**Kick-off memo: body-powered prosthetic hand**

Our dealers keep asking for a light, natural-looking hand for adults with a forearm prosthesis who don't want batteries. The wearer works it by shrugging into a harness. We start with the left hand, size 7 3/4, with a soft outer shell. We sell through fitting workshops, so a prosthetist must be able to mount and adjust it with ordinary small tools.

**Fit**
- 197 mm round the knuckles, to take stock cosmetic gloves. Fingertips at most 190 mm above the wrist face.
- Friction wrists with a 1/2-20 UNF thread and a 44 or 51 mm face.
- The harness connector takes a 3/16 inch ball. The cable leaves on the palm side and is pulled along the forearm.
- 308 g without the glove.

**Use**
- Opens at least 60 mm for at most 40 mm of harness travel.
- Rated pinch 27 N. The prosthetist can turn it down to 12 N or less on a 10 mm object.
- Holds a 1 kg object, also with the shoulder relaxed or the cable broken.
- Survives a 250 N shrug; 100 N on each working fingertip when the wearer pushes up on the open hand; 50 N sideways on the fingers; and 10 N backward on a finger caught in a sleeve, which must spring back.
- Several hundred openings a day, -5 to 40 °C, no oiling by the wearer. Not for water or sand.

**Business**
- 500 hands a year, at a works cost of about 300 dollars.
- We have a general machine shop with sheet-metal work, plastics moulding and assembly. Regular suppliers cover castings, forgings, printed parts, rubber and foam, springs, extrusions, heat treatment and plating.

Please come back with a layout, the load cases worked through, and an honest list of what falls short.

# The design

Heights count from the wrist face.

**1. The grip must outlast the pull**

The hand must hold with a relaxed shoulder or a broken cable. So a spring closes it and the harness opens it. A pull-to-close hand would need a lock to do the same, with more parts and mass.

The rope runs on a pulley at 22.5 mm radius, which turns 84.5° from pads touching to open: 22.5 × 1.475 rad = 33 mm of rope. A 27 mm radius would ease the pull but use all 40 mm, leaving nothing for slack.

**2. Thumb and two fingers share the opening**

With a fixed thumb, 60 mm at a 90 mm finger lever means a 38° swing, all folded into the knuckle skin. I let both sides move: the thumb 35.6°, index and middle finger 26.3°. That gives about 70 mm between the pads.

A crank pin on the pulley drives the thumb through one link. A second link crosses from below the thumb's pivot to the fingers, so they turn the opposite way. Ring and little finger don't add to the pinch. They are foam on a 2.5 mm spring wire, which yields in a sleeve: 10 N at the ring fingertip, 96 mm above the clamped leg, gives 960 / 1.53 = 630 MPa.

**3. A spring that fits inside a palm**

Near closure the thumb turns 0.25° and the fingers 0.15° for each degree of pulley. A 27 N pinch then asks 27 × (64 × 0.25 + 90 × 0.15) = 0.80 N·m at the pulley.

- *Straight extension spring:* on a 15 mm arm it works from 70 to 157 N over 22 mm. In 2 mm wire at 12 mm mean diameter that takes 23 turns. Body, hooks and working stretch need at least 46 + 20 + 22 = 88 mm, and the palm has about 70 mm between base and knuckles.
- *Round-wire torsion spring:* the same stiffness needs 3.2 mm wire, so 10.8 turns are 38 mm long. The frame is 26 mm wide inside.
- *Flat wire wound on edge:* 3.6 × 1.3 mm at 1.4 mm pitch takes 16.5 mm, round the pulley's own axle. This wins.

The rate is about 15.6 N·mm a degree. Three lock holes wind the spring 32, 58 or 84° at closure; about 18° go into seating the end coils and taking up play. The strongest setting gives 66 × 15.6 = 1.03 N·m with the pads touching, which leaves 0.23 N·m for friction and skin. When open it reaches about 2.5 N·m, as the seated end coils stiffen it slightly.

The spring's fixed end hooks round an anchor on a square of the axle. With the hand open, each corner of that square carries 2460 / (4 × 2.9) = 212 N on 3.42 mm of edge. Aluminium, with a yield of 275 MPa, would dent until 212 / (3.42 × 275) = 0.23 mm of the edge's width bears, which leaves little reserve for years of openings. So the anchor is hardened 420 stainless, about 7 g heavier.

**4. Two plates carry the pivots**

A die-cast housing needs dies that 500 hands a year would pay for slowly. The cost aim favours flat pieces cut by laser from stock sheet: a 3.42 mm chassis, a 1.9 mm cover, and 4.76 mm thumb and fingers. One finger plate serves index and middle.

- *Pushing up on the open hand:* 2 × 100 N × 70 mm about the finger pivot would put 14 000 / 14.3 = 980 N through the coupling link. Instead, the heads of the screws that join the fingers come to rest in cradles cut in chassis and cover. Each takes 14 000 / 15 / 2 = 470 N, or 35 MPa on the thin cover. The finger's 6.5 mm neck sees 100 × 44 / 33.5 = 131 MPa, against a yield of 275 MPa.
- *Sideways:* 50 N at the tip gives 50 × 73 / 29 = 126 MPa beside the 6 mm hole that lightens the finger's root. A bronze spacer ties both fingers together.
- *Hard shrug:* the pulley's notch meets a 5 mm pin at 20 mm radius, with at most 250 × 22.5 / 20 = 281 N.
- *Coupling link:* a 27 N pinch pulls 27 × 90 / 14.6 = 166 N on its 4 × 1.9 mm shank, or 22 MPa. It is stainless.
- *Drive link:* 7075 aluminium, bowed to fold round the pulley's bush.

**5. Pivots that nobody oils**

Pulley and thumb turn on bronze bushes 20.8 and 25.8 mm long, since links and spring pull off-centre. The links have PTFE-lined bushes, except where the coupling link runs greased on the bronze spacer. Axle, crank pin and link pins are hardened 420 stainless.

**6. Getting the rope past the soft wrist**

The rope leaves the pulley at 21° to the forearm, but the harness pulls along it. The side load is 2 × 250 × sin 10.5° = 91 N, which would cut a soft wall. An acetal exit tube passes through the wall into an aluminium guide on the chassis. Its bell mouth bends the rope at 21.7 mm radius, as the pulley does, but at 6.5 mm deep it turns it only 17.4°. The rest falls on the lip, so the bell must become 21.7 × sin 21° = 7.8 mm deep. How the tube bears the 91 N beyond the guide has to be worked out too. The guide also keeps slack rope in its groove. There are no other cables or hoses.

**7. A skin with something behind it**

The shell is 1.9 mm TPE of 45 Shore A. Slush casting needs a cheaper mould but leaves the inside surface free. Here the rubber tip caps and the foam must meet the lining closely, so I mould it over a core. The mould is costly, as the core needs a separate thumb piece.

Foam is moulded on the working digits from root to cap. Below that the sleeves stay empty, so web and knuckles can fold. A foam block backs the palm.

**8. The wrist face**

Wrist plate and base are one turned and milled aluminium piece. Its underside stands 0.5 mm proud of the soft rim, so both wrist sizes seat on metal. The steel stud has a knurled press seat, and the chassis stands over its head.

**Making, at 500 a year**

- Laser-cut, with their holes finished in jigs: chassis, cover (joggled after cutting), digits, links and guide. Index plate and spring anchor are cut with their squares, then hardened.
- Turned: stud, spindles, axle, pins, bushes, finger spacer, pulley, wrist plate, spring spacer, exit tube.
- Coiled or bent: main spring (hardened after coiling), finger wire.
- Sawn and milled: wire clamp.
- Moulded: shell, retaining ring, rubber caps, foam fillers.
- Bought: screws, clips, stop pin, link bushes, rope with nipple and ball.

**Assembly and service**

1. Press the stud into the wrist plate. Fit spindles, stop pin and guide to the chassis, and screw it to the base.
2. Lay in the pulley with its rope, then middle finger, thumb, coupling link and index finger.
3. Add spring spacer, axle, unwound spring, anchor and cover.
4. Fit the index plate, wind the axle with a screwdriver and set the lock screw.
5. Clamp on the passive fingers and lay on the palm filler.
6. Draw on the warmed shell, press in the exit tube, fit the ring and swage the ball.

To change the pinch, the prosthetist takes off the ring, pulls the exit tube out of its guide (it stays on the rope), takes off shell and palm filler and repeats step 4.

**Check against the brief**

- Glove size: 197 mm round the knuckles isn't shown yet; to be measured on the model, then tested in a stock glove.
- Fingertip height: met, about 173 mm of 190 mm with the hand open.
- Wrist thread (1/2-20), 51 mm face, ball (4.76 mm) and cable exit: met. The 44 mm face bears on the plate's hub and on a ring only 1 mm wide. A chamfer on the wrist would take that ring away, so this face is to be tried, and the plate's hollow made narrower if it rocks.
- Mounting and adjusting with small tools: to be tested. The lock needs only a hexagon key and a screwdriver, but the soft shell must come off over the cable's end first. The ball, fitted at the wearer's length, needs a swaging tool; do all your workshops have one?
- Mass 308 g: **missed**, at an estimated 360 g. Metal base, long-lived spring and foam cost more than windows and hollows save. At least 360 − 308 = 52 g must come out of shell wall, wrist plate and foam, and of chassis and digits too, as the first three will hardly give it alone; how much each can give under the loads above has to be worked out, and a thinner skin tears sooner.
- Opening: met, about 70 mm against 60 mm. Harness travel: met, 33 mm, and 35 mm from squeezed pads, against 40 mm.
- Pinch: to be tested. I expect 10, 19 and 28 N on a 10 mm block after friction and skin.
- 1 kg: to be tested. At a friction of 0.4, 2 × 27 × 0.4 = 22 N against 10 N. The weakest setting gives only 2 × 10 × 0.4 = 8 N, which is too little. It is there to turn the rated pinch down, so the fitting instructions must call for the strongest setting where the wearer lifts 1 kg; you have yet to say whether that will do. The friction of shell and glove is still to be measured.
- Slack or broken cable: the grip itself needs no pull, as the spring gives it; the 1 kg is to be tested as above.
- 250, 100, 50 and 10 N loads: worked as above except for the exit tube, to be tested.
- Duty, -5 to 40 °C, no oiling: to be tested, above all the stiffness of the cold skin.
- Cost: not costed; parts, labour and the shell's mould have to be added up against the 300 dollars before release. Laser-cut plates, the shared finger plate and bought bushes serve it.

Still open: on the strongest setting the spring alone asks 2460 / 22.5 = 109 N of the shoulder, and skin and glove add to that. Wearers must try whether they can give it several hundred times a day; if not, the spring needs a lower rate. On the weakest setting only a few newtons close the empty hand; if cold skin holds it open, the first lock hole must wind the spring further, as far as the 12 N limit allows.

A weak spot I accept: the shell is the only seal.

One I don't accept: on the strongest setting the spring has little reserve, and if it gives way, the hand drops what it holds. Its fatigue life has to be worked out and tested.

The model below still has its full weight and the 6.5 mm bell. Spring life, weight, exit tube, cost, shoulder pull and fingertip grip hold up its release; the shell's wall must be settled before its mould is ordered.

design.py (build123d, millimetres) builds the pieces and their assembly, and ends with product, the parts list, where each made piece names the folder of its shop programs. Its other words: bodies: what moves as one, the first standing still; joins: how the copies of a body hold; joints: a tree, each at 0 in the pose drawn; stops: copies that meet at the end of a range; loops: pins that close a linkage; couples: gears, screws, belts and cables; followers: pushed along until they touch; springs: their two ends; cables: drawn only; order: each copy with the way it comes from, and how far; show: about six seconds of the product at work; stands: false if it is held, hung or bolted down; mounted: what a wall, door or bench holds; pushed: stays until it is moved on; part_of: the larger machine; limbs: a latch, tab or flap that bends as part of its piece; yearly: how many are made in a year; spec: the ratings, loads, sizes and flows of such a product; tools: tool points with their payload. Part 1 of 2:

FILE: design.py
"""Cable-operated prosthetic hand with a soft shell: left, size 7 3/4, pull-to-open, palmar cable exit.

The harness pulls the cable and turns the pulley against a torsion spring. A crank pin and a link swing the thumb,
and a crossed link swings index and middle finger the other way. The spring closes the hand and gives the pinch.
X runs from the back of the hand to the palm, Y from the thumb side to the little finger, Z along the stud.
"""
import math
from collections import Counter, defaultdict
from functools import cache

from build123d import *


def polar(radius, angle, centre=(0, 0)):
    return centre[0] + radius * math.cos(math.radians(angle)), centre[1] + radius * math.sin(math.radians(angle))


def bearing(a, b):
    return math.degrees(math.atan2(b[1] - a[1], b[0] - a[0]))


# ---- Fits
PRESS, PRESS_BUSH = 0.03, 0.04  # a ground spigot and a turned bush over their reamed holes
PRESS_KNURL = 0.08  # the stud's knurled seat over its reamed hole
PRESS_TUBE = 0.1  # the acetal exit tube over its seat in the cable guide
RUN = 0.04  # a journal under its reamed bore
RUN_PRESSED = 0.06  # the same in a turned bush, whose bore closes as it is pressed in
SLIP = 0.1  # a drilled hole over what it locates
END_PLAY, LINK_PLAY, FINGER_PLAY = 0.1, 0.15, 0.25  # a side: of turned pieces, of a link, and of the finger pair with its two sheets
EDGE = 0.3  # lead-in chamfers
M3, M3_PITCH, M3_CLEAR = 3, 0.5, 3.2
M4, M4_PITCH = 4, 0.7
M5, M5_PITCH, M5_CLEAR = 5, 0.8, 5.2

# ---- Wrist. Heights count from the rim of the shell.
STUD_D, STUD_PITCH, STUD_OUT = 12.7, 1.27, 8.5  # 1/2-20 UNF, the thread of an adult friction wrist
STUD_SEAT_D, STUD_HEAD_D, STUD_HEAD = 13, 16, 1.5
STUD_HOLLOWS = [(5.5, 15.5), (9, 6.2)]  # diameter and depth from the head, to save weight
STUD_RELIEF_D, STUD_RELIEF, STUD_LEAD = 10.9, 2.15, 0.9  # the relief lies inside the plate
RIM_R, RIM_HEIGHT, RIM_EDGE, WRIST_R, LIP = 29.2, 2.9, 1.2, 28.8, 0.2
RING_R, RING_Z, RING_CORD = 27.6, 4.4, 2.3
CUFF_BITE = 0.2  # ring and wrist plate each press so far into the cuff, which squeezes it by 14 per cent
SKIN_Z, WALL = 6.3, 1.9  # the skin starts above the ring's groove
BEAD_R, BEAD_TOP = 24.8, 13.5  # the bead that snaps over the wrist plate
PLATE_Z, PLATE_TOP = -0.5, 8.5  # the underside stands proud of the soft rim, and seats on a 44 or 51 mm friction wrist
PLATE_SEAT_R, PLATE_R = 24, 26
CUFF_BORE_R = PLATE_SEAT_R - CUFF_BITE
BASE_R, BASE_TOP, BASE_BAR, BASE_STEM, BASE_SIDE_Y, BASE_FILLET = 20, 18, 8.5, 11, -19, 5.8  # the T on the plate that carries chassis and cover
RECESS_D = STUD_HEAD_D + 1
HOLLOW_RADII, HOLLOW_DEPTH = (9.5, 21), 6.5  # the underside is hollow between hub and rim, to save weight
BASE_SCREW_Z, BASE_SCREW_LENGTH = 13.5, 12
CHASSIS_SCREWS, COVER_SCREW = [(-13.5, BASE_SCREW_Z), (13.5, BASE_SCREW_Z)], (0, BASE_SCREW_Z)

# ---- Skin. A digit's rows: x, y, z of its middle, its width and its depth; the last row is its tip.
LITTLE = [(-8, 34, 80, 21, 30), (-10.5, 35, 90, 18, 23.5), (-12, 35, 99, 16, 19), (-12.5, 35, 109, 15, 17.5), (-11, 35, 119, 15, 17), (-7.5, 35, 127, 15, 16),
          (-3.5, 35, 134, 14, 15), (1, 35, 140, 14, 14), (5, 35, 144.5, 12, 12), (8, 35, 146.5, 8, 8), (10, 35, 147.5)]
RING = [(-9, 17, 85, 20, 37.5), (-12.5, 17.5, 96, 19, 28), (-13.5, 18, 107, 17.5, 22), (-13.5, 18, 118, 16.5, 19.5), (-12, 18, 128, 16.5, 19), (-9, 18, 136.5, 16.5, 17.5),
        (-4.5, 18, 144.5, 16, 16), (1, 18, 152.5, 15, 14.5), (5.5, 18, 158.5, 14, 13.5), (8.5, 18, 163.5, 12, 11), (10, 18, 167, 8, 7), (10.5, 18, 168.5)]
FINGER_TIP = [(19, 158, 17, 16.5), (27, 161, 15, 14), (32, 164, 10, 9), (34, 165)]  # index and middle finger end alike, round the same tip cap
MIDDLE = [(-8.5, -2.5, 88, 21, 43.5), (-12.5, -2, 100, 20, 29), (-13, -2, 111, 19, 23), (-10.5, -1.5, 123, 18.5, 20.5), (-7, -1.5, 135, 18.5, 21.5), (-3, -1, 141.5, 18.5, 20.5),
          (2, -1, 148, 18, 17.5), (9.5, -0.5, 154, 17.5, 17), *((x, 0, *rest) for x, *rest in FINGER_TIP)]
INDEX = [(-7, -23, 88, 22.5, 32.5), (-9, -23, 100, 21.5, 27), (-8, -22.5, 111, 20, 23), (-6.5, -22, 123, 19, 21), (-3, -22, 135, 19, 21.5), (1.5, -21.5, 141.5, 19, 20.5),
         (7, -21, 148, 18, 18.5), (12.5, -20.5, 153.5, 17.5, 18), *((x, -20, *rest) for x, *rest in FINGER_TIP)]
THUMB = [(38, -11, 78, 40.5, 39), (49, -11.5, 88, 33, 23.5), (59, -10.5, 99.5, 23.5, 18.5), (64, -10, 110, 22, 20.5), (67.5, -10, 117.5, 21, 21),
         (72.5, -10, 124.5, 17, 16), (75.5, -10, 128.5, 11, 9), (75.5, -10, 131)]
KNUCKLES = {0: 0.5, 5: 1.2, 8: 0.5}  # row: how far the knuckle's corners stand out on index and middle finger
WEB = [(12.5, -23, 89.5), (20, -8, 94.5), (20, 6.5, 87.5)]  # the saddle between thumb and palm
BACK_FILL = [(60, 60, 55), (35, 35, 25), (0, -5, -10)]  # per cent by which the three valleys between the fingers are filled, row by row
PALM_FILL = (85, 85, 40)  # the same on the palm
# The palm's rows: z, x from and to, y from and to, and how far (per cent) the round wrist has become the knuckles' section.
PALM = [(14, -29, 29, -29, 29, 0), (22, -28.5, 30, -29, 29, 0), (31, -28, 31.5, -29.5, 30.5, 0), (40, -28, 34, -30, 34.5, 10),
        (50, -28, 39, -30.5, 39.5, 25), (61, -28, 43.5, -32.5, 44, 45), (72, -28.5, 48, -34, 45.5, 70)]
CROTCH = (4, 7, 4)  # how far the lining lies under each fork between two fingers, from the back to the palm
COLUMNS = 24  # points round the wrist

# Ring and little finger: foam on a spring wire that is clamped to the chassis; foam also fills their side of the palm
FILLER_R, FILLER_ARC, FILLER_TAIL, FILLER_D, FILLER_END = 55, 45, 14, 12.5, 5
CORE_D, CORE_BEND, CORE_ARC, CORE_X = 2.5, 5, 40, -13
PASSIVE = [(18, 90, 116), (35, 84, 103.5)]  # ring and little finger: y, and the z at which the wire gets there and at which it starts to bow
CLAMP, CLAMP_SIZE, CLAMP_GAP, CLAMP_SCREW_PITCH = (0, 67), (13, 16, 4.5), 0.2, 6.5
CLAMP_SCREWS = [(CLAMP[0] + side * CLAMP_SCREW_PITCH / 2, CLAMP[1]) for side in (-1, 1)]
FOAM_SQUEEZE = 0.3  # so far the foam in the palm and in the working digits presses into the lining
PALM_FOOT, PALM_TOP, PALM_FRONT, PALM_SIDE, PALM_DRAFT = 19.5, (97, 85), 25, 46, 5  # the top falls from the chassis to the side of the hand
PALM_SLOT, PALM_STEP, PALM_POCKET, PALM_BAY = 3.4, 9, 10, 23
# Two hollows with a rib between them, to save weight; the lower one takes the index plate. Depth from the chassis: circles (x, z, radius) of the outline there
PALM_HOLLOWS = [{0: [(-13, 31, 6), (13, 31, 6), (13, 48, 6), (-13, 48, 6)], 10: [(-9, 31, 6), (10, 31, 6), (12, 48, 6), (-12, 48, 6)], 20: [(-2, 44, 4), (2, 44, 4), (8, 50, 4), (-10, 50, 4)]},
                {0: [(-10, 64, 4), (11, 64, 4), (0, 82, 4), (-10, 82, 4)], 12: [(-10, 64, 4), (11, 64, 4), (0, 81, 4), (-10, 81, 4)], 29: [(-8, 65, 4), (0, 65, 4), (-4, 78, 4), (-9, 78, 4)]}]

# ---- Mechanism. Places are (x, z), angles count anticlockwise from +X as seen from the thumb side
AXLE, THUMB_PIVOT, FINGER_PIVOT = (3, 43), (29, 70), (-14, 79)
CRANK_R, CRANK_ANGLE, SPACER_R, SPACER_ANGLE = 11, 163, 15, 48
CRANK_PIN, SPACER_PIN = polar(CRANK_R, CRANK_ANGLE, AXLE), polar(SPACER_R, SPACER_ANGLE, FINGER_PIVOT)
ARM_PIN, HEEL_PIN = polar(23, 150, THUMB_PIVOT), polar(13, 250, THUMB_PIVOT)
PULLEY_RANGE = (-58.5, 26)  # from the pads touching to open: 33 mm of cable
THUMB_RANGE, FINGER_RANGE = (-23, 12.6), (-16, 10.3)  # 70 mm between the pads
OVERTRAVEL = 17  # so much further to the stop pin. After 5 degrees the tip caps squeeze both skins between them, with 2.3 mm in hand for play and wear

# Layers count from the chassis plate's inner face toward the cover
CHASSIS_Y, GAP = 3, 26
CHASSIS_T, STRIP_T, DIGIT_T = 3.42, 1.9, 4.76  # stock sheet; cover and links are of the thin strip
FLANGE, PULLEY_T = 0.6, 4.5
LINK_BUSH_D, LINK_BUSH = 5.5, 3  # ISO 3547 wrapped bush, 4 x 5.5 x 3; it stands out of its link toward the thumb
HUB_LAYER, MIDDLE_LAYER = END_PLAY + FLANGE, FINGER_PLAY + FLANGE
CABLE_LAYER = HUB_LAYER + PULLEY_T / 2
INDEX_LAYER, THUMB_LAYER = GAP - MIDDLE_LAYER - DIGIT_T, (GAP - DIGIT_T) / 2  # the thumb lies midway between the two fingers
COUPLING_LAYER = INDEX_LAYER - LINK_PLAY - STRIP_T
DRIVE_LAYER = GAP - COUPLING_LAYER - STRIP_T
JOURNAL = LINK_BUSH + 2 * LINK_PLAY
PIN_COLLAR = INDEX_LAYER - JOURNAL - THUMB_LAYER - DIGIT_T
CRANK_COLLAR = DRIVE_LAYER - LINK_PLAY - HUB_LAYER - PULLEY_T
DRUM_LAYER = DRIVE_LAYER + STRIP_T + LINK_PLAY
CHASSIS_BACK = CHASSIS_Y + CHASSIS_T  # the y of its outer face

# Spindles, bushes and pins
SPINDLE_D, SPINDLE_TAP, SPINDLE_DRILL, SPIGOT_D, RIVET_D, RIVET_HEAD = 5, 7.5, 16, 4, 6, 0.8
BUSH_D, BUSH_FLANGE_D, BUSH_PILOT_D, THUMB_COLLAR = 7, 9, 6.6, 1
PULLEY_BUSH_D, PULLEY_FLANGE_D, PULLEY_SLEEVE_D = 8.5, 11, 7.4
PIN_D, PIN_SEAT_D, PIN_COLLAR_D, CRANK_JOURNAL = 4, 5, 7, 7.3
CLIP_GROOVE_D, CLIP_GROOVE, CLIP_D, CLIP_T, PIN_END = 3.2, 0.7, 7, 0.6, 0.8  # DIN 6799 3.2
SPACER_D, SPACER_JOURNAL_D, SPACER_SCREW_LENGTH, SPACER_HEAD_D = 8, 7, 10, 7
SCREW_LENGTH = 8

# Pulley and cable
PULLEY_R, CABLE_R, CABLE_D, GROOVE_WIDTH = 24, 22.5, 1.6, 2
GROOVE_R = CABLE_R - CABLE_D / 2
PULLEY_WINDOWS = {11: [polar(13, angle) for angle in (-32, 27, 86)], 8: [polar(11, angle) for angle in (-92, -146)]}  # diameter: places
NIPPLE_D, NIPPLE_R, NIPPLE_ANGLE, NIPPLE_LENGTH = 5, 19.5, 115, 4.4
STOP_D, STOP_LENGTH, STOP_R, STOP_ROOT_R, STOP_CORNER, STOP_ANGLE = 5, 8, 20, 17, 2.5, -100
STOP_PIN, STOP_ANGLES = polar(STOP_R, STOP_ANGLE, AXLE), (STOP_ANGLE + PULLEY_RANGE[0] - OVERTRAVEL, STOP_ANGLE + PULLEY_RANGE[1])
BALL_D, BALL_Z = 4.76, -5  # 3/16 inch ball terminal for the harness's connector; it hangs beside the wrist, on the palm side
# The cable runs straight from the pulley into the exit tube, which the guide holds. The tube's bell mouth turns it to the harness's line along the forearm.
EXIT_ANGLE = 21  # where the cable leaves the pulley, and so the exit tube's angle to the stud
TUBE_START, TUBE_LENGTH, TUBE_D, TUBE_BORE, TUBE_GRIP = 12.5, 13.5, 4.3, 2, 0.3
TUBE_NOSE_D, TUBE_NOSE, TUBE_CONE, TUBE_RIM_D, TUBE_RIM, TUBE_BELL = 3.3, 2.5, 3.5, 5.8, 0.6, 6.5
GUIDE_R, GUIDE_SPAN, GUIDE_BOSS_R, GUIDE_SHOE, GUIDE_T, GUIDE_TOE_R, GUIDE_TOE_ANGLE = 28.6, 32, 4, 0.5, 6.35, 2, -25
GUIDE_HOLES = [polar(GUIDE_R, angle) for angle in (EXIT_ANGLE + 4, EXIT_ANGLE + 4 + GUIDE_SPAN)]

# Spring: flat wire wound on edge, 15.6 N mm a degree. One end hooks round the crank pin, the other round the anchor on the axle
WIRE_DEPTH, WIRE_WIDTH, WIRE_EDGE, WIRE_PLAY = 3.6, 1.3, 0.1, 0.15
COIL_R, COIL_PITCH, COIL_TURNS, KNEE_R, HOOK = 16.8, 1.4, 11, 7.2, 7.2
# The pinch is set by turning the axle and locking its index plate in one of three holes, which wind the spring 32, 58 or 84 degrees at closure
# About 18 of these degrees seat the end coils on spacer and anchor, and take up the play of both squares and the lock screw
PRELOAD, LOCK_STEP, LOCK_R, LOCK_ANGLE, LOCK_SCREW_LENGTH = 58, 26, 11, 210, 5
AXLE_D, AXLE_HEAD_D, AXLE_HEAD, AXLE_NECK_D, AXLE_PROUD, DRIVER_SLOT, DRIVER_DEPTH = 6, 9, 1.2, 5.5, 1, 1.2, 1.6
SQUARE, SQUARE_LENGTH, SQUARE_PLAY, INDEX_HUB_R, INDEX_EAR_R = 4.5, 3.2, 0.2, 5.5, 3.5
ANCHOR_SQUARE, ANCHOR_SEAT, ANCHOR_ANGLE = 6, 3.7, LOCK_ANGLE - 90
DRUM_D, DRUM_LENGTH, DRUM_HUB_D, DRUM_FLANGE_D, DRUM_FLANGE, NOTCH_WIDTH, NOTCH_PLAY = 28.5, 5, 10, 36, 1, 4.4, 0.3
DRUM_WINDOW_D, DRUM_WINDOWS = 6.5, [polar(9, angle) for angle in (45, 165, 220)]  # none where the first coil leans on the drum
ANCHOR_FLAT, ANCHOR_FLAT_ANGLE = 6.5, 160  # the anchor is cut back where no coil leans on it, to save weight
LOCK_SCREW = polar(LOCK_R, LOCK_ANGLE, AXLE)
KNEE_X, KNEE_INSIDE = COIL_R - KNEE_R, KNEE_R - WIRE_DEPTH / 2
HOOK_LEAD = math.degrees(math.acos((CRANK_R ** 2 + KNEE_X ** 2 - (KNEE_INSIDE - (PIN_D - RUN) / 2) ** 2) / (2 * CRANK_R * KNEE_X)))  # the crank pin lies in the hook's knee
COIL_START = CRANK_ANGLE + HOOK_LEAD
COIL_ANGLE = 360 * COIL_TURNS + ANCHOR_ANGLE - COIL_START
SPRING_WIND = PRELOAD - PULLEY_RANGE[0]
HOOK_LAYER = DRUM_LAYER + DRUM_FLANGE + WIRE_PLAY + WIRE_WIDTH / 2
ANCHOR_LAYER = GAP - END_PLAY - ANCHOR_SEAT
HEAD_LAYER = ANCHOR_LAYER - AXLE_HEAD  # the axle's head keeps bush and spacer down, and the cover keeps the axle

# Tip caps fill the tips of their sleeves: middle of the nose, direction, radius of nose and of mouth, length behind the nose, width of the digit's tang
FINGER_CAP, THUMB_CAP = ((26.8, 161), 23, 4.5, 5.9, 9, 5), ((71.2, 122.4), 55, 6, 8.5, 8, 7)
CAP_GRIP, TANG_CORNER, TANG_ROOT = 0.6, 1, 3

# Outlines: circles (x, z, radius) in anticlockwise order, a minus for a hollow. Windows: x, z, diameter
EAR_R, EYE_R, HORN_R = 5, 4.5, 2
FOOT_HALF, TONGUE_HALF, JOGGLE_Z, JOGGLE_ANGLE, JOGGLE_R = 19.5, 9, 26.2, 35, 2
GUIDE_SCREWS = [(AXLE[0] + x, AXLE[1] + z) for x, z in GUIDE_HOLES]
# The fingers' own opening stop: the heads of the spacer's screws come to lie in a cradle on chassis and cover.
CRADLE = polar(SPACER_R, SPACER_ANGLE + FINGER_RANGE[1], FINGER_PIVOT)
TOP_EDGE = [(7, 96, -17), (*CRADLE, -SPACER_HEAD_D / 2), (*polar(SPACER_HEAD_D / 2 + HORN_R + 0.1, 125, CRADLE), HORN_R), (-12, 93, 4.5)]
NOTCH_Z = PLATE_TOP + STUD_HEAD + 0.2  # the chassis stands over the stud's head and keeps it down
STUD_NOTCH = [(-RECESS_D / 2 - 1, PLATE_TOP + 0.5, 0.5), *((side * STUD_HEAD_D / 2, NOTCH_Z - 0.5, -0.5) for side in (-1, 1)), (RECESS_D / 2 + 1, PLATE_TOP + 0.5, 0.5)]
CHASSIS_OUTLINE = [*STUD_NOTCH, (FOOT_HALF - 1, PLATE_TOP + 1, 1), (FOOT_HALF - 4, 15, 4), (42, 28, -25), (*GUIDE_SCREWS[0], EAR_R), (*THUMB_PIVOT, RIVET_D), *TOP_EDGE,
                   (*FINGER_PIVOT, RIVET_D), (-95, 47, -80), (4 - FOOT_HALF, 15, 4), (1 - FOOT_HALF, PLATE_TOP + 1, 1)]
CHASSIS_WINDOWS = [(16, 53, 13), (-3, 54.5, 9), (11, 72, 7)]
COVER_OUTLINE = [(TONGUE_HALF - 3, 12, 3), (TONGUE_HALF + 25, 30, -25), (*THUMB_PIVOT, EAR_R), *TOP_EDGE, (*FINGER_PIVOT, EAR_R), (-TONGUE_HALF - 60, 32, -60), (3 - TONGUE_HALF, 12, 3)]
COVER_WINDOWS = [(1, 63, 21), (19.5, 66, 9)]
FINGER_OUTLINE = [(*FINGER_PIVOT, 6), (*SPACER_PIN, 5.5), (25, 111, -30), (42, 113.5, -46.5)], [(14, 144.5, 13), (14, 132.5, 21.5)]
FINGER_WINDOWS = [(-9.3, 98, 6), (-12, 88.5, 5)]
THUMB_OUTLINE = [(*HEEL_PIN, EAR_R), (60, 53, -27), (43.5, 100, 17)], [(29.5, 110, -26.5), (*ARM_PIN, EAR_R), (6.5, 60.5, -12)]
THUMB_WINDOWS = [(19.5, 76.5, 9.5), (35.5, 77, 6)]
GUIDE_OUTLINE = [(*polar(GUIDE_R - GUIDE_BOSS_R + GUIDE_TOE_R, GUIDE_TOE_ANGLE), GUIDE_TOE_R), (19, 0, 10), (39, 6, -10), (*GUIDE_HOLES[0], GUIDE_BOSS_R), (28, 24.5, -8),
                 (*GUIDE_HOLES[1], GUIDE_BOSS_R), (0, 0, -PULLEY_R - GUIDE_SHOE)]
DRIVE_LENGTH, COUPLING_LENGTH = math.dist(CRANK_PIN, ARM_PIN), math.dist(HEEL_PIN, SPACER_PIN)
DRIVE_OUTLINE = [(0, 0, EYE_R), (10.6, -3.3, -5), (DRIVE_LENGTH, 0, EYE_R), (11, -3, 13)]  # bowed round the axle
COUPLING_OUTLINE = [(0, 0, EYE_R), (9, -10, -8), (31, -14, -12), (COUPLING_LENGTH, 0, 6), (31, 14, -12), (9, 10, -8)]

# Foam moulded on the three working digits fills their sleeves from the root to the cap; below it the shell is free to fold
FINGER_FOOT, THUMB_FILL, FILL_ZONE = 102, 32, (70, 60)  # the z at which it starts on the fingers, its length on the thumb, and a length and width that take in a sleeve
MIDDLE_SIDES, INDEX_SIDES, THUMB_SIDES = (-10.5, 7.5), (-35, -13), (-30, 10)  # y from and to: the fingers' fillers keep apart under the forks
# Where a plate's edge lies too close to the lining for a wall of foam, it stands bare in a window and carries the skin itself
BARE = 1  # so far the middle finger's hollow edge stands out of the foam
MIDDLE_BARE = [(19, 150, 0), (15.5, 153.5, 0), *((x, z, BARE - r) for x, z, r in FINGER_OUTLINE[0][:1:-1])]
INDEX_BARE = [(-5, 142.5, 0), (8.5, 156, 0), (4.5, 162, 0), (-11, 146.5, 0)]


# ---- The skin: a cage of quads through the rows, each quad a bicubic patch
def mix(*terms):
    """The weighted mean of (weight, point) pairs."""
    total = sum(weight for weight, _ in terms)
    return tuple(sum(weight * point[i] for weight, point in terms) / total for i in range(3))


def digit(rows, knuckles=None):
    """Eight points round each row, square to the digit: from its back, past the thumb side, to the palm side."""
    loops = []
    for k, (x, y, z, width, depth) in enumerate(rows[:-1]):
        before, after = rows[max(k - 1, 0)], rows[k + 1]
        lean = math.atan2(after[0] - before[0], after[2] - before[2])
        proud = (knuckles or {}).get(k, 0)
        section = [(depth / 2 * math.cos(n * math.pi / 4) + proud * (n in (1, 7)), width / 2 * math.sin(n * math.pi / 4)) for n in range(8)]
        loops.append([(x - back * math.cos(lean), y - side, z + back * math.sin(lean)) for back, side in section])
    return loops


def palm_loops(top):
    """The loops from the round wrist up to the loop round knuckles and thumb."""
    wrist = [(*polar(WRIST_R, 360 * k / COLUMNS - 30), SKIN_Z) for k in range(COLUMNS)]
    loops, faded, level = [top], top, sum(p[2] for p in top) / COLUMNS
    for z, x0, x1, y0, y1, share in PALM[::-1]:
        faded = [mix((1, faded[k - 1]), (14, faded[k]), (1, faded[(k + 1) % COLUMNS])) for k in range(COLUMNS)]
        xs, ys, _ = zip(*(mix((100 - share, w), (share, p)) for w, p in zip(wrist, faded)))
        wave = ((z - SKIN_Z) / (level - SKIN_Z)) ** 1.5
        loops.append([(x0 + (x1 - x0) * (x - min(xs)) / (max(xs) - min(xs)), y0 + (y1 - y0) * (y - min(ys)) / (max(ys) - min(ys)), z + (p[2] - level) * wave)
                      for x, y, p in zip(xs, ys, faded)])
    return [wrist, *loops[::-1]]


def cage():
    """Points and quads of the whole hand, and the forks: neighbouring fingers share three points where they part. The wrist's points come first."""
    fingers, thumb, knuckles = [digit(LITTLE), digit(RING), digit(MIDDLE, KNUCKLES), digit(INDEX, KNUCKLES)], digit(THUMB), []
    for k, (fills, cushion) in enumerate(zip(BACK_FILL, PALM_FILL)):
        little, ring, middle, index = row = [finger[k] for finger in fingers]
        for a, b, fill in zip(row, row[1:], fills):
            a[1] = b[7] = mix((100 - fill, a[1]), (100 - fill, b[7]), (fill, a[0]), (fill, b[0]))
            a[2] = b[6] = mix((1, a[2]), (1, b[6]))
            a[3] = b[5] = mix((100 - cushion, a[3]), (100 - cushion, b[5]), (cushion, a[4]), (cushion, b[4]))
        knuckles.append([*index[4:6], *middle[4:6], *ring[4:6], *little[4:], *little[:2], *ring[:2], *middle[:2], *index[:4]])
    knuckles[0][:3] = thumb[0][1], thumb[0][0], thumb[0][7] = WEB
    tubes = [palm_loops(thumb[0][4:7] + knuckles[0][2:] + thumb[0][1:4]), knuckles, thumb, *(finger[len(knuckles) - 1:] for finger in fingers)]
    quads = [(a[k - 1], a[k], b[k], b[k - 1]) for tube in tubes for a, b in zip(tube, tube[1:]) for k in range(len(a))]
    for loops, rows in zip([*fingers, thumb], (LITTLE, RING, MIDDLE, INDEX, THUMB)):
        quads += [(loops[-1][k - 2], loops[-1][k - 1], loops[-1][k], rows[-1]) for k in range(0, 8, 2)]
    number = {p: n for n, p in enumerate(dict.fromkeys(tubes[0][0] + [p for quad in quads for p in quad]))}
    forks = {number[p]: depth for finger in fingers[:-1] for p, depth in zip(finger[len(knuckles) - 1][1:4], CROTCH)}
    return list(number), [[number[p] for p in quad] for quad in quads], forks


def poles(points, quads):
    """Catmull-Clark poles: the inner one at each corner of each quad, and the point of the surface at each point of the cage."""
    count = Counter(v for quad in quads for v in quad)
    inner = {(q[k], q[k - 3]): mix((4 if q[k] < COLUMNS else count[q[k]], points[q[k]]), (2, points[q[k - 3]]), (2, points[q[k - 1]]), (1, points[q[k - 2]]))
             for q in quads for k in range(4)}
    fans = defaultdict(list)
    for (v, _), pole in inner.items():
        fans[v].append((1, pole))
    rim = [mix((1, points[(v - 1) % COLUMNS]), (4, points[v]), (1, points[(v + 1) % COLUMNS])) for v in range(COLUMNS)]
    return inner, rim + [mix(*fans[v]) for v in range(COLUMNS, len(points))]


def patches(targets, quads, passes):
    """A smooth surface on the quads; each pass draws it closer to the targets."""
    points = targets
    for _ in range(passes):
        points = [mix((1, p), (1, target), (-1, reached)) for p, target, reached in zip(points, targets, poles(points, quads)[1])]
    inner, corner = poles(points, quads)
    behind = {(q[k], q[k - 1]): inner[q[k], q[k - 3]] for q in quads for k in range(4)}

    def edge(v, w):
        return mix((2, points[v]), (1, points[w])) if max(v, w) < COLUMNS else mix((1, inner[v, w]), (1, behind[v, w]))

    return [Face.make_bezier_surface([[corner[a], edge(a, d), edge(d, a), corner[d]], [edge(a, b), inner[a, b], inner[d, a], edge(d, c)],
                                      [edge(b, a), inner[b, c], inner[c, d], edge(c, d)], [corner[b], edge(b, c), edge(c, b), corner[c]]]) for a, b, c, d in quads]


@cache
def skin(depth=0):
    """The faces of the outer skin, or of the surface so deep inside it, and their rim at the wrist."""
    targets, quads, forks = cage()
    if depth:
        spots, normals = {}, defaultdict(Vector)
        for face, quad in zip(skin()[0], quads):
            for v, corner in zip(quad, ((0, 0), (1, 0), (1, 1), (0, 1))):
                spots[v] = face.position_at(*corner)
                normals[v] += face.normal_at(*corner) if v >= COLUMNS else Vector(*targets[v][:2])
        walls = {v: normal.normalized() * depth for v, normal in normals.items()}
        walls.update({v: Vector(normals[v].X, 0, normals[v].Z).normalized() * under for v, under in forks.items()})
        targets = [tuple(spots[v] - walls[v]) for v in range(len(targets))]
    faces = patches(targets, quads, 12 if depth else 2)
    return faces, Wire([face.edges().sort_by(Axis.Z)[0] for face in faces[:COLUMNS]])


def within(depth=0):
    """All that lies inside that surface."""
    faces, rim = skin(depth)
    return Solid(Shell([*faces, Face(rim)]))


# ---- Sketch helpers
def belt(circles, origin=(0, 0)):
    """The face inside a belt drawn round circles (x, y, radius), anticlockwise; a minus radius presses it in, and 0 is a corner."""
    centres = [(Vector(x - origin[0], y - origin[1]), r) for x, y, r in circles]
    runs = []
    for (a, ra), (b, rb) in zip(centres, centres[1:] + centres[:1]):
        way = (b - a).normalized().rotate(Axis.Z, -math.degrees(math.asin(round((rb - ra) / (b - a).length, 12))))
        right = way.cross(Vector(0, 0, 1))
        runs.append((a + right * ra, b + right * rb, way))
    edges = []
    for (_, end, way), (start, stop, _) in zip(runs[-1:] + runs, runs):
        if (start - end).length > 1e-6:
            edges.append(Edge.make_tangent_arc(end, way, start))
        if (stop - start).length > 1e-6:
            edges.append(Edge.make_line(start, stop))
    return Face(Wire(edges))


def tang(cap, roots=(-TANG_ROOT, -TANG_ROOT)):
    """The end of a digit that its tip cap goes over; roots: the signed radii by which it leaves the digit."""
    nose, angle, _, _, length, width = cap
    corners = [(*polar(-TANG_CORNER, angle, polar(side * (width / 2 - TANG_CORNER), angle + 90, nose)), TANG_CORNER) for side in (-1, 1)]
    first, last = ((*polar(-length - TANG_CORNER, angle, polar(side * (width / 2 - r), angle + 90, nose)), r) for side, r in zip((-1, 1), roots))
    return [first, *corners, last]


def offset_from(origin, *places):
    return [(x - origin[0], y - origin[1]) for x, y in places]


def stepped(start, *steps):
    """Half the section of a round piece, from start along Z through steps of (diameter, length); both ends are chamfered."""
    points, z = [], start
    for diameter, length in steps:
        points += [(diameter / 2, z), (diameter / 2, z + length)]
        z += length
    first, last = points[0][0], points[-1][0]
    return [(0, start), (first - EDGE, start), (first, start + EDGE), *points[1:-1], (last, z - EDGE), (last - EDGE, z), (0, z)]


def turned(section, bore=0):
    with BuildPart() as piece:
        with BuildSketch(Plane.XZ):
            Polygon(*section, align=None)
        revolve(axis=Axis.Z)
        if bore:
            Hole(bore / 2)
    return piece.part


def flat(outline, thickness, holes):
    """A plate with holes (x, y, diameter)."""
    with BuildPart() as piece:
        with BuildSketch():
            add(outline)
            for x, y, diameter in holes:
                with Locations((x, y)):
                    Circle(diameter / 2, mode=Mode.SUBTRACT)
        extrude(amount=thickness)
    return piece.part


def drilled(diameter, depth):
    """What a 118 degree drill takes out, from Z = 0 down to the depth of its full diameter."""
    return turned([(0, 0), (0, -depth - 0.3 * diameter), (diameter / 2, -depth), (diameter / 2, 0)])


# ---- Shell
EXIT = Plane(origin=(polar(CABLE_R, EXIT_ANGLE, AXLE)[0], CHASSIS_Y - CABLE_LAYER, polar(CABLE_R, EXIT_ANGLE, AXLE)[1]), x_dir=(0, 1, 0),
             z_dir=Vector(0, 0, -1).rotate(Axis.Y, -EXIT_ANGLE))  # Z runs along the cable as it leaves the pulley, Y away from the axle


def cuff_sections():
    """Half sections of the cuff: all within its outer face, and the room that it leaves for the wrist plate."""
    edge_r, groove_r = RIM_R - RIM_EDGE, RING_R + CUFF_BITE
    outside = belt([(0, 0, 0), (edge_r, RIM_EDGE, RIM_EDGE), (edge_r, RIM_HEIGHT - RIM_EDGE - CUFF_BITE, RIM_EDGE), (groove_r, RING_Z, -RING_CORD / 2),
                    (WRIST_R - LIP, SKIN_Z, 0), (0, SKIN_Z, 0)])
    lining_r = WRIST_R - WALL / 2
    room = [(CUFF_BORE_R, 0), (CUFF_BORE_R, SKIN_Z), (PLATE_R, SKIN_Z), (PLATE_R, PLATE_TOP), (BEAD_R, PLATE_TOP), (BEAD_R, PLATE_TOP + 1), (lining_r, BEAD_TOP)]
    return outside, room


def cuff():
    """The rim, the ring's groove, and inside them the groove and bead that wrap the wrist plate's edge."""
    outside, room = cuff_sections()
    with BuildPart() as piece:
        with BuildSketch(Plane.XZ):
            add(outside)
            Polygon((0, 0), *room[:2], (0, SKIN_Z), align=None, mode=Mode.SUBTRACT)
            Polygon((room[-1][0], SKIN_Z), *room[:1:-1], align=None)
        revolve(axis=Axis.Z)
    return piece.part


def cable_hole():
    return EXIT.location * Pos(Z=TUBE_START + TUBE_LENGTH / 2) * Cylinder((TUBE_D - TUBE_GRIP) / 2, TUBE_LENGTH + TUBE_D)


def make_hand_shell():
    (outer, outer_rim), (lining, lining_rim) = skin(), skin(WALL)
    wall, wrist, hole = Solid(Shell([*outer, *lining, Face(outer_rim, [lining_rim])])), cuff(), cable_hole()
    with BuildPart() as piece:
        add(wall)
        add(wrist)
        add(hole, mode=Mode.SUBTRACT)  # on the heel of the palm
    return piece.part


def make_retaining_ring():
    with BuildPart() as piece:
        Torus(RING_R, RING_CORD / 2)
    return piece.part


TUBE_SECTION = [(0, 0), (TUBE_NOSE_D / 2 - EDGE, 0), (TUBE_NOSE_D / 2, EDGE), (TUBE_NOSE_D / 2, TUBE_NOSE), (TUBE_D / 2 - EDGE, TUBE_NOSE), (TUBE_D / 2, TUBE_NOSE + EDGE),
                (TUBE_D / 2, TUBE_LENGTH - TUBE_CONE), (TUBE_RIM_D / 2, TUBE_LENGTH - TUBE_RIM), (TUBE_RIM_D / 2, TUBE_LENGTH - EDGE), (TUBE_RIM_D / 2 - EDGE, TUBE_LENGTH), (0, TUBE_LENGTH)]


def bell(depth):
    """The point of the bell mouth's half section so deep in the exit tube; it bends the cable as the pulley's groove does."""
    return TUBE_BORE / 2 + GROOVE_R - math.sqrt(GROOVE_R ** 2 - (TUBE_BELL - depth) ** 2), TUBE_LENGTH - depth


def make_exit_tube():
    """It is pushed through the soft wall into the cable guide, up to its shoulder, and keeps the cable off wall and cuff."""
    blank = turned(TUBE_SECTION, TUBE_BORE)
    with BuildPart() as piece:
        add(blank)
        with BuildSketch(Plane.XZ):
            with BuildLine():
                Polyline(bell(0), (0, TUBE_LENGTH), (0, TUBE_LENGTH - TUBE_BELL), bell(TUBE_BELL))
                RadiusArc(bell(TUBE_BELL), bell(0), GROOVE_R)
            make_face()
        revolve(axis=Axis.Z, mode=Mode.SUBTRACT)
    return piece.part


# ---- Ring finger, little finger and their side of the palm
def bow(arc, tail):
    """A passive finger's middle line in the XY plane: a tail up to the origin, and from there an arc toward the palm."""
    return Wire([Edge.make_line((0, -tail), (0, 0)), Edge.make_tangent_arc((0, 0), (0, 1), polar(FILLER_R, 180 - arc, (FILLER_R, 0)))])


def filler_groove():
    way, width = bow(CORE_ARC + 1, FILLER_TAIL), CORE_D + SLIP
    with BuildPart() as groove:
        with BuildSketch(Plane.XZ.offset(FILLER_TAIL)):
            Circle(width / 2)
            Rectangle(width, FILLER_D, align=(Align.CENTER, Align.MAX))
        sweep(path=way)
    return groove.part


def filler_blank():
    way = bow(FILLER_ARC, FILLER_TAIL)
    with BuildPart() as piece:
        with BuildSketch(Plane.XZ.offset(FILLER_TAIL)):
            Circle(FILLER_D / 2)
        sweep(path=way)
        fillet(piece.faces().filter_by(GeomType.PLANE).sort_by(Axis.Y)[-1].edges(), FILLER_END)
    return piece.part


def make_finger_filler():
    """It is glued on the wire, which lies at the bottom of its groove."""
    blank, groove = filler_blank(), filler_groove()
    with BuildPart() as piece:
        add(blank)
        add(groove, mode=Mode.SUBTRACT)
    return piece.part


def core_path():
    """From the ring finger's tip down to the chassis, round a hairpin behind the clamp, and up the little finger."""
    run_y, turn_x, legs = CHASSIS_BACK + CORE_D / 2, CLAMP[0] + CLAMP_SIZE[0] / 2, []
    for (y, knee, start), run_z in zip(PASSIVE, (CLAMP[1] + CORE_BEND, CLAMP[1] - CORE_BEND)):
        stem = FilletPolyline((turn_x, run_y, run_z), (CORE_X, run_y, run_z), (CORE_X, y, knee), (CORE_X, y, start), radius=CORE_BEND)
        tip_x, tip_z = polar(FILLER_R, 180 - CORE_ARC, (CORE_X + FILLER_R, start))
        legs.append([*stem.edges(), Edge.make_tangent_arc((CORE_X, y, start), (0, 0, 1), (tip_x, y, tip_z))])
    hairpin = Edge.make_three_point_arc((turn_x, run_y, CLAMP[1] + CORE_BEND), (turn_x + CORE_BEND, run_y, CLAMP[1]), (turn_x, run_y, CLAMP[1] - CORE_BEND))
    return Wire([*legs[0][::-1], hairpin, *legs[1]])


def make_finger_wire():
    path = core_path()
    with BuildPart() as piece:
        with BuildSketch(Plane(path @ 0, z_dir=path % 0)):
            Circle(CORE_D / 2)
        sweep(path=path)
    return piece.part


CLAMP_HOLES = offset_from(CLAMP, *CLAMP_SCREWS)


def make_wire_clamp():
    """Its grooves are shallower than the wire, so that its screws press both legs of the hairpin on the chassis."""
    length, _, thickness = CLAMP_SIZE
    with BuildPart() as piece:
        Box(*CLAMP_SIZE, align=(Align.CENTER, Align.CENTER, Align.MIN))
        with Locations((0, -CORE_BEND, thickness), (0, CORE_BEND, thickness)):
            Box(length, CORE_D + SLIP, CORE_D - CLAMP_GAP, align=(Align.CENTER, Align.CENTER, Align.MAX), mode=Mode.SUBTRACT)
        with Locations(*CLAMP_HOLES):
            Hole(M3_CLEAR / 2)
    return piece.part


def palm_blank():
    room = within(WALL - FOAM_SQUEEZE)
    with BuildPart() as piece:
        with BuildSketch(Plane.YZ.offset(PALM_FRONT)):
            Polygon((CHASSIS_BACK, PALM_FOOT), (PALM_SIDE, PALM_FOOT), (PALM_SIDE, PALM_TOP[1]), (CHASSIS_BACK, PALM_TOP[0]), align=None)
        extrude(amount=-PALM_FRONT - RIM_R)
        add(room, mode=Mode.INTERSECT)
        split(bisect_by=Plane((PALM_FRONT - SLIP, CHASSIS_BACK, 0), z_dir=polar(-1, PALM_DRAFT)))
    return piece.part


def make_palm_filler():
    """It lies on the chassis and follows the shell's lining. Its pockets go over index plate and clamp, its slot over the wire."""
    blank, (side_y, side_z, _), low = palm_blank(), PASSIVE[-1], CLAMP[1] - CLAMP_SIZE[1] / 2
    with BuildPart() as piece:
        add(blank)
        for hollow in PALM_HOLLOWS:
            loft([Plane.XZ.offset(-CHASSIS_BACK - depth) * belt(circles) for depth, circles in hollow.items()], ruled=True, mode=Mode.SUBTRACT)
        with BuildSketch(Plane.XZ.offset(-CHASSIS_BACK)):
            with Locations((CORE_X - PALM_SLOT / 2, low)):
                Rectangle(2 * PALM_FRONT, PALM_BAY, align=(Align.MIN, Align.MIN))
            with Locations((PALM_STEP, low)):
                Rectangle(PALM_FRONT, PALM_TOP[0], align=(Align.MIN, Align.MIN))
            with Locations(FINGER_PIVOT):
                Circle(RIVET_D - 1)
        extrude(amount=-PALM_POCKET, mode=Mode.SUBTRACT)
        with BuildSketch(Plane.YZ.offset(CORE_X)):
            Polygon((CHASSIS_BACK, low), (CHASSIS_BACK + CORE_D, low), (side_y + CORE_D, side_z - CORE_D), (side_y + CORE_D, PALM_TOP[0]), (CHASSIS_BACK, PALM_TOP[0]), align=None)
        extrude(amount=PALM_SLOT / 2, both=True, mode=Mode.SUBTRACT)
    return piece.part


# ---- Wrist and frame
STUD_SEAT_Z = PLATE_Z + STUD_RELIEF
STUD_SECTION = [(0, -STUD_OUT), (STUD_D / 2 - STUD_LEAD, -STUD_OUT), (STUD_D / 2, STUD_LEAD - STUD_OUT), (STUD_D / 2, PLATE_Z), (STUD_RELIEF_D / 2, PLATE_Z), (STUD_RELIEF_D / 2, STUD_SEAT_Z),
                *stepped(STUD_SEAT_Z, (STUD_SEAT_D + PRESS_KNURL, PLATE_TOP - STUD_SEAT_Z), (STUD_HEAD_D, STUD_HEAD))[1:]]
PLATE_SECTION = stepped(PLATE_Z, (2 * PLATE_SEAT_R, SKIN_Z - PLATE_Z), (2 * PLATE_R, PLATE_TOP - SKIN_Z), (2 * BASE_R, BASE_TOP - PLATE_TOP))
BAR_Y, POST_DEPTH = CHASSIS_Y - BASE_BAR, -BASE_SIDE_Y - RECESS_D / 2


def make_stud():
    """Its knurled seat carries the torque of the friction wrist."""
    blank, hollows = turned(STUD_SECTION), [drilled(*hollow) for hollow in STUD_HOLLOWS]
    with BuildPart() as piece:
        add(blank)
        with Locations((0, 0, PLATE_TOP + STUD_HEAD)):
            add(hollows, mode=Mode.SUBTRACT)
    return piece.part


def make_wrist_plate():
    """Plate and base are one piece of metal: the chassis is screwed to the bar of its T, the cover to the stem."""
    blank = turned(PLATE_SECTION, STUD_SEAT_D)
    roots = [(side * (BASE_STEM / 2 + BASE_FILLET), BAR_Y - BASE_FILLET, -BASE_FILLET) for side in (-1, 1)]
    tee = belt([(PLATE_R, CHASSIS_Y, 0), (-PLATE_R, CHASSIS_Y, 0), (-PLATE_R, BAR_Y, 0), roots[0], (-BASE_STEM / 2, BASE_SIDE_Y, 0), (BASE_STEM / 2, BASE_SIDE_Y, 0), roots[1], (PLATE_R, BAR_Y, 0)])
    with BuildPart() as piece:
        add(blank)
        with BuildSketch(Plane.XY.offset(PLATE_TOP)):
            Circle(PLATE_R)
            add(tee, mode=Mode.SUBTRACT)
            Circle(RECESS_D / 2)  # room for the stud's head
        extrude(amount=BASE_TOP, mode=Mode.SUBTRACT)
        with BuildSketch(Plane.XY.offset(PLATE_Z)):
            Circle(HOLLOW_RADII[1])
            Circle(HOLLOW_RADII[0], mode=Mode.SUBTRACT)
        extrude(amount=HOLLOW_DEPTH, mode=Mode.SUBTRACT)
        with Locations(*(Location((x, CHASSIS_Y, z), (-90, 0, 0)) for x, z in CHASSIS_SCREWS), Location((COVER_SCREW[0], BASE_SIDE_Y, COVER_SCREW[1]), (90, 0, 0))):
            Hole(M5 / 2, POST_DEPTH + 1)
    return piece.part


CHASSIS_SEATS = [(*AXLE, AXLE_D), (*THUMB_PIVOT, SPIGOT_D), (*FINGER_PIVOT, SPIGOT_D), (*STOP_PIN, STOP_D)]
CHASSIS_HOLES = [*((*p, M5_CLEAR) for p in CHASSIS_SCREWS), *((*p, M3_CLEAR) for p in GUIDE_SCREWS)]
CHASSIS_THREADS = [LOCK_SCREW, *CLAMP_SCREWS]
COVER_HOLES = [(*AXLE, AXLE_NECK_D + SLIP), *((*p, M3_CLEAR) for p in (THUMB_PIVOT, FINGER_PIVOT))]
JOGGLE = GAP - (CHASSIS_Y - BASE_SIDE_Y)
JOGGLE_SLANT = (JOGGLE - (2 * JOGGLE_R + STRIP_T) * (1 - math.cos(math.radians(JOGGLE_ANGLE)))) / math.tan(math.radians(JOGGLE_ANGLE))
JOGGLE_FOOT = JOGGLE_Z - JOGGLE_SLANT - (2 * JOGGLE_R + STRIP_T) * math.sin(math.radians(JOGGLE_ANGLE))


def make_chassis_plate():
    return flat(belt(CHASSIS_OUTLINE), CHASSIS_T, [*CHASSIS_SEATS, *CHASSIS_HOLES, *((*p, M3) for p in CHASSIS_THREADS), *CHASSIS_WINDOWS])


def make_cover_plate():
    """Its tongue is joggled in to the wrist plate."""
    outline, outer_r = belt(COVER_OUTLINE), JOGGLE_R + STRIP_T
    top, upper, lower = 2 * FINGER_PIVOT[1], (JOGGLE_Z, -JOGGLE_R), (JOGGLE_FOOT, outer_r - JOGGLE)
    edge = belt([(0, -JOGGLE, 0), (*lower, outer_r), (*upper, -JOGGLE_R), (top, 0, 0), (top, STRIP_T, 0), (*upper, outer_r), (*lower, -JOGGLE_R), (0, STRIP_T - JOGGLE, 0)])
    with BuildPart() as piece:
        with BuildSketch():
            add(outline)
        extrude(amount=2 * JOGGLE, both=True)
        with BuildSketch(Plane.YZ):
            add(edge)
        extrude(amount=top, both=True, mode=Mode.INTERSECT)
        for x, y, diameter in [*COVER_HOLES, (*COVER_SCREW, M5_CLEAR), *COVER_WINDOWS]:
            with Locations((x, y)):
                Hole(diameter / 2)
    return piece.part


SPINDLE_SECTION = stepped(-CHASSIS_T - RIVET_HEAD, (RIVET_D, RIVET_HEAD), (SPIGOT_D + PRESS, CHASSIS_T), (SPINDLE_D - RUN_PRESSED, GAP))
AXLE_FOOT, AXLE_TIP = -CHASSIS_T - STRIP_T - AXLE_PROUD, GAP + STRIP_T + AXLE_PROUD
AXLE_SECTION = stepped(AXLE_FOOT, (AXLE_D - RUN_PRESSED, HEAD_LAYER - AXLE_FOOT), (AXLE_HEAD_D, AXLE_HEAD + ANCHOR_SEAT), (AXLE_NECK_D, AXLE_TIP - GAP + END_PLAY))
LOCK_HOLES = [(*polar(LOCK_R, LOCK_STEP * k), M3_CLEAR) for k in (-1, 0, 1)]


def make_digit_spindle(section=SPINDLE_SECTION):
    """As it sits in the chassis, with its spigot riveted over."""
    blank, core = turned(section), drilled(M3 - M3_PITCH, SPINDLE_DRILL)
    with BuildPart() as piece:
        add(blank)
        with Locations((0, 0, GAP)):
            add(core, mode=Mode.SUBTRACT)
            Hole(M3 / 2, SPINDLE_TAP)
    return piece.part

def make_pulley_axle():
    """One square takes the spring's torque from the anchor, the other hands it to the index plate; a screwdriver in its slot winds the spring."""
    blank = turned(AXLE_SECTION)
    with BuildPart() as piece:
        add(blank)
        for start, length, square in ((AXLE_FOOT, SQUARE_LENGTH, SQUARE), (ANCHOR_LAYER, ANCHOR_SEAT, ANCHOR_SQUARE)):
            with BuildSketch(Plane.XY.offset(start)):
                Circle(AXLE_HEAD_D)
                Rectangle(square, square, mode=Mode.SUBTRACT)
            extrude(amount=length, mode=Mode.SUBTRACT)
        with Locations((0, 0, AXLE_TIP)):
            Box(AXLE_HEAD_D, DRIVER_SLOT, DRIVER_DEPTH, align=(Align.CENTER, Align.CENTER, Align.MAX), mode=Mode.SUBTRACT)
    return piece.part


def index_outline():
    first, last = (hole[:2] for hole in LOCK_HOLES[::2])
    sector = belt([(0, 0, INDEX_HUB_R), (*first, INDEX_EAR_R), (0, 0, LOCK_R + INDEX_EAR_R), (*last, INDEX_EAR_R)])
    with BuildSketch() as outline:
        add(sector)
        RectangleRounded(SQUARE + SQUARE_PLAY, SQUARE + SQUARE_PLAY, EDGE, mode=Mode.SUBTRACT)
    return outline.face()


def make_index_plate():
    """The lock screw goes through one of its three holes into the chassis."""
    return flat(index_outline(), STRIP_T, LOCK_HOLES)


def make_cable_guide():
    """A shoe that keeps the slack cable in its groove. Its toe holds the exit tube clear of the pulley, against the side pull of the harness."""
    blank = flat(belt(GUIDE_OUTLINE), GUIDE_T, [(*p, M3) for p in GUIDE_HOLES])
    shoulder = Plane(origin=(*polar(TUBE_START + TUBE_NOSE, EXIT_ANGLE - 90, polar(CABLE_R, EXIT_ANGLE)), CABLE_LAYER), x_dir=(0, 0, 1), z_dir=polar(1, EXIT_ANGLE - 90))
    with BuildPart() as piece:
        add(blank)
        for diameter, depth in ((TUBE_D, TUBE_LENGTH), (TUBE_NOSE_D, -TUBE_LENGTH)):
            with BuildSketch(shoulder):
                Circle((diameter - PRESS_TUBE) / 2)
            extrude(amount=depth, mode=Mode.SUBTRACT)
    return piece.part


# ---- Digits and links
FINGER_HOLES = [(0, 0, BUSH_D), (*offset_from(FINGER_PIVOT, SPACER_PIN)[0], M4 + SLIP)]
THUMB_HOLES = [(0, 0, BUSH_D), *((*p, PIN_SEAT_D) for p in offset_from(THUMB_PIVOT, ARM_PIN, HEEL_PIN))]
DRIVE_HOLES = [(0, 0, LINK_BUSH_D), (DRIVE_LENGTH, 0, LINK_BUSH_D)]
COUPLING_HOLES = [(0, 0, LINK_BUSH_D), (COUPLING_LENGTH, 0, SPACER_JOURNAL_D)]
FINGER_BUSH_SECTION = stepped(-FLANGE, (BUSH_FLANGE_D, FLANGE), (BUSH_D + PRESS_BUSH, DIGIT_T))
THUMB_BUSH_SECTION = stepped(END_PLAY, (BUSH_PILOT_D, THUMB_LAYER - THUMB_COLLAR - END_PLAY), (BUSH_FLANGE_D, THUMB_COLLAR), (BUSH_D + PRESS_BUSH, DIGIT_T),
                             (BUSH_PILOT_D, GAP - END_PLAY - THUMB_LAYER - DIGIT_T))
LINK_PIN_SECTION = stepped(END_PLAY - DIGIT_T, (PIN_SEAT_D + PRESS, DIGIT_T - END_PLAY), (PIN_COLLAR_D, PIN_COLLAR), (PIN_D - RUN, JOURNAL), (CLIP_GROOVE_D, CLIP_GROOVE), (PIN_D - RUN, PIN_END))
SPACER_LENGTH, SPACER_JOURNAL = INDEX_LAYER - MIDDLE_LAYER - DIGIT_T, STRIP_T + 2 * LINK_PLAY
SPACER_SECTION = stepped(0, (SPACER_D, SPACER_LENGTH - SPACER_JOURNAL), (SPACER_JOURNAL_D - RUN, SPACER_JOURNAL))


def finger_outline():
    palm_side, back = FINGER_OUTLINE
    return belt([*palm_side, *tang(FINGER_CAP), *back], FINGER_PIVOT)


def thumb_outline():
    back, pad_side = THUMB_OUTLINE
    return belt([*back, *tang(THUMB_CAP, (-TANG_ROOT, TANG_ROOT)), *pad_side], THUMB_PIVOT)


def windows(pivot, circles):
    return [(x - pivot[0], y - pivot[1], diameter) for x, y, diameter in circles]


def make_finger():
    return flat(finger_outline(), DIGIT_T, [*FINGER_HOLES, *windows(FINGER_PIVOT, FINGER_WINDOWS)])


def make_thumb():
    return flat(thumb_outline(), DIGIT_T, [*THUMB_HOLES, *windows(THUMB_PIVOT, THUMB_WINDOWS)])


def tip_cap(nose, mouth, length, width):
    """A tapered thimble of hard rubber, 80 Shore A, that presses on the lining behind the pad; its socket is a little smaller than the tang."""
    shoulder = polar(nose, math.degrees(math.acos(nose / math.hypot(mouth, length)) - math.atan2(length, mouth)))
    with BuildPart() as piece:
        with BuildSketch(Plane.XZ):
            with BuildLine():
                Polyline((0, nose), (0, -length), (mouth, -length), shoulder)
                RadiusArc(shoulder, (0, nose), -nose)
            make_face()
        revolve(axis=Axis.Z)
        Box(width - CAP_GRIP, DIGIT_T - CAP_GRIP, length, align=(Align.CENTER, Align.CENTER, Align.MAX), mode=Mode.SUBTRACT)
    return piece.part


def make_finger_cap():
    return tip_cap(*FINGER_CAP[2:])


def make_thumb_cap():
    return tip_cap(*THUMB_CAP[2:])


def digit_filler(plate, pivot, layer, cap, foot, sides, bare=None):
    """Closed-cell PU foam, moulded on the primed plate; it presses lightly on the lining. foot: the middle of its lower face, and its direction from there."""
    nose, angle, _, _, length, _ = cap
    room = at(pivot, layer).inverse() * HAND * within(WALL - FOAM_SQUEEZE)
    start, mouth = (Location(*offset_from(pivot, place), turn) for place, turn in (foot, (polar(-length, angle, nose), angle)))
    with BuildPart() as piece:
        with BuildSketch(Plane.XY.offset(CHASSIS_Y - layer - sides[1])):
            with Locations(start):
                Rectangle(*FILL_ZONE, align=(Align.MIN, Align.CENTER))
            with Locations(mouth):
                Rectangle(*FILL_ZONE, align=(Align.MIN, Align.CENTER), mode=Mode.SUBTRACT)
            if bare:
                add(belt(bare, pivot), mode=Mode.SUBTRACT)
        extrude(amount=sides[1] - sides[0])
        add(room, mode=Mode.INTERSECT)
        add(plate, mode=Mode.SUBTRACT)
    return piece.part


def make_index_filler():
    return digit_filler(make_finger(), FINGER_PIVOT, INDEX_LAYER, FINGER_CAP, ((0, FINGER_FOOT), 90), INDEX_SIDES, INDEX_BARE)


def make_middle_filler():
    return digit_filler(make_finger(), FINGER_PIVOT, MIDDLE_LAYER, FINGER_CAP, ((0, FINGER_FOOT), 90), MIDDLE_SIDES, MIDDLE_BARE)


def make_thumb_filler():
    nose, angle, _, _, length, _ = THUMB_CAP
    return digit_filler(make_thumb(), THUMB_PIVOT, THUMB_LAYER, THUMB_CAP, (polar(-length - THUMB_FILL, angle, nose), angle), THUMB_SIDES)


def make_finger_bush():
    return turned(FINGER_BUSH_SECTION, SPINDLE_D)


def make_thumb_bush():
    return turned(THUMB_BUSH_SECTION, SPINDLE_D)


def make_finger_spacer():
    """Tapped right through; the coupling link runs greased on its journal."""
    return turned(SPACER_SECTION, M4)


def make_link_pin():
    return turned(LINK_PIN_SECTION)


def make_drive_link():
    return flat(belt(DRIVE_OUTLINE), STRIP_T, DRIVE_HOLES)


def make_coupling_link():
    return flat(belt(COUPLING_OUTLINE), STRIP_T, COUPLING_HOLES)


# ---- Pulley and spring
PULLEY_SECTION = stepped(0, (2 * PULLEY_R, (PULLEY_T - GROOVE_WIDTH) / 2), (2 * GROOVE_R, GROOVE_WIDTH), (2 * PULLEY_R, (PULLEY_T - GROOVE_WIDTH) / 2))
CRANK_SEAT, NIPPLE_HOLE = (*polar(CRANK_R, CRANK_ANGLE), PIN_SEAT_D), (*polar(NIPPLE_R, NIPPLE_ANGLE), NIPPLE_D + SLIP)
PULLEY_BUSH_SECTION = stepped(-FLANGE, (PULLEY_FLANGE_D, FLANGE), (PULLEY_BUSH_D + PRESS_BUSH, DRUM_LAYER - HUB_LAYER), (PULLEY_SLEEVE_D, HEAD_LAYER - END_PLAY - DRUM_LAYER))
CRANK_PIN_SECTION = stepped(END_PLAY - PULLEY_T, (PIN_SEAT_D + PRESS, PULLEY_T - END_PLAY), (PIN_COLLAR_D, CRANK_COLLAR), (PIN_D - RUN, CRANK_JOURNAL))
DRUM_SECTION = stepped(0, (DRUM_FLANGE_D, DRUM_FLANGE), (DRUM_D, DRUM_LENGTH), (DRUM_HUB_D, HEAD_LAYER - END_PLAY - DRUM_LAYER - DRUM_FLANGE - DRUM_LENGTH))
RAMP_R = NIPPLE_R - CABLE_D / 2


def stop_notch():
    """The notch in the pulley's rim. One end meets the stop pin when the hand is open; the other holds the spring while the shell is off."""
    closed, opened = STOP_ANGLES
    centre_r, side = STOP_ROOT_R + STOP_CORNER, STOP_D / 2 - STOP_CORNER
    corners = [polar(side, angle + turn, polar(r, angle)) for angle, turn, r in ((closed, -90, centre_r), (closed, -90, 3 * PULLEY_R), (opened, 90, 3 * PULLEY_R), (opened, 90, centre_r))]
    return belt([*((*p, STOP_CORNER) for p in corners), (0, 0, -STOP_ROOT_R)])


def make_pulley():
    blank, notch = turned(PULLEY_SECTION, PULLEY_BUSH_D), stop_notch()
    with BuildPart() as piece:
        add(blank)
        with BuildSketch():
            add(notch)
            for x, y, diameter in [CRANK_SEAT, NIPPLE_HOLE, *((*p, d) for d, places in PULLEY_WINDOWS.items() for p in places)]:
                with Locations((x, y)):
                    Circle(diameter / 2)
        extrude(amount=PULLEY_T, mode=Mode.SUBTRACT)
        with Locations(Location((*polar(NIPPLE_R, NIPPLE_ANGLE), PULLEY_T / 2), NIPPLE_ANGLE)):  # the slit through which the cable is laid in
            Box(PULLEY_R, GROOVE_WIDTH, PULLEY_T, align=(Align.MIN, Align.CENTER, Align.MIN), mode=Mode.SUBTRACT)
        with Locations(Location((*polar(RAMP_R, NIPPLE_ANGLE), PULLEY_T / 2), NIPPLE_ANGLE)):  # the cable's way from its nipple up into the groove
            Box(PULLEY_R, 2 * PULLEY_R, GROOVE_WIDTH, align=(Align.MIN, Align.CENTER, Align.CENTER), mode=Mode.SUBTRACT)
    return piece.part


def make_pulley_bush():
    return turned(PULLEY_BUSH_SECTION, AXLE_D)


def make_crank_pin():
    return turned(CRANK_PIN_SECTION)


def hook_notch(play):
    """The room for a hook whose coil ends on the X axis, anticlockwise; play: what it leaves inside the hook's knee."""
    nose, corner = KNEE_INSIDE - play, NOTCH_WIDTH / 2
    return belt([(KNEE_X, 0, -nose), (KNEE_X + nose, -corner, 0), (DRUM_FLANGE_D, -corner, 0), (DRUM_FLANGE_D, nose + NOTCH_WIDTH, 0), (KNEE_X - HOOK, nose + corner, corner)])


DRUM_PIN = polar(CRANK_R, -HOOK_LEAD)
DRUM_RECESS_D, DRUM_RECESS = LINK_BUSH_D + 2 * NOTCH_PLAY, LINK_BUSH - STRIP_T
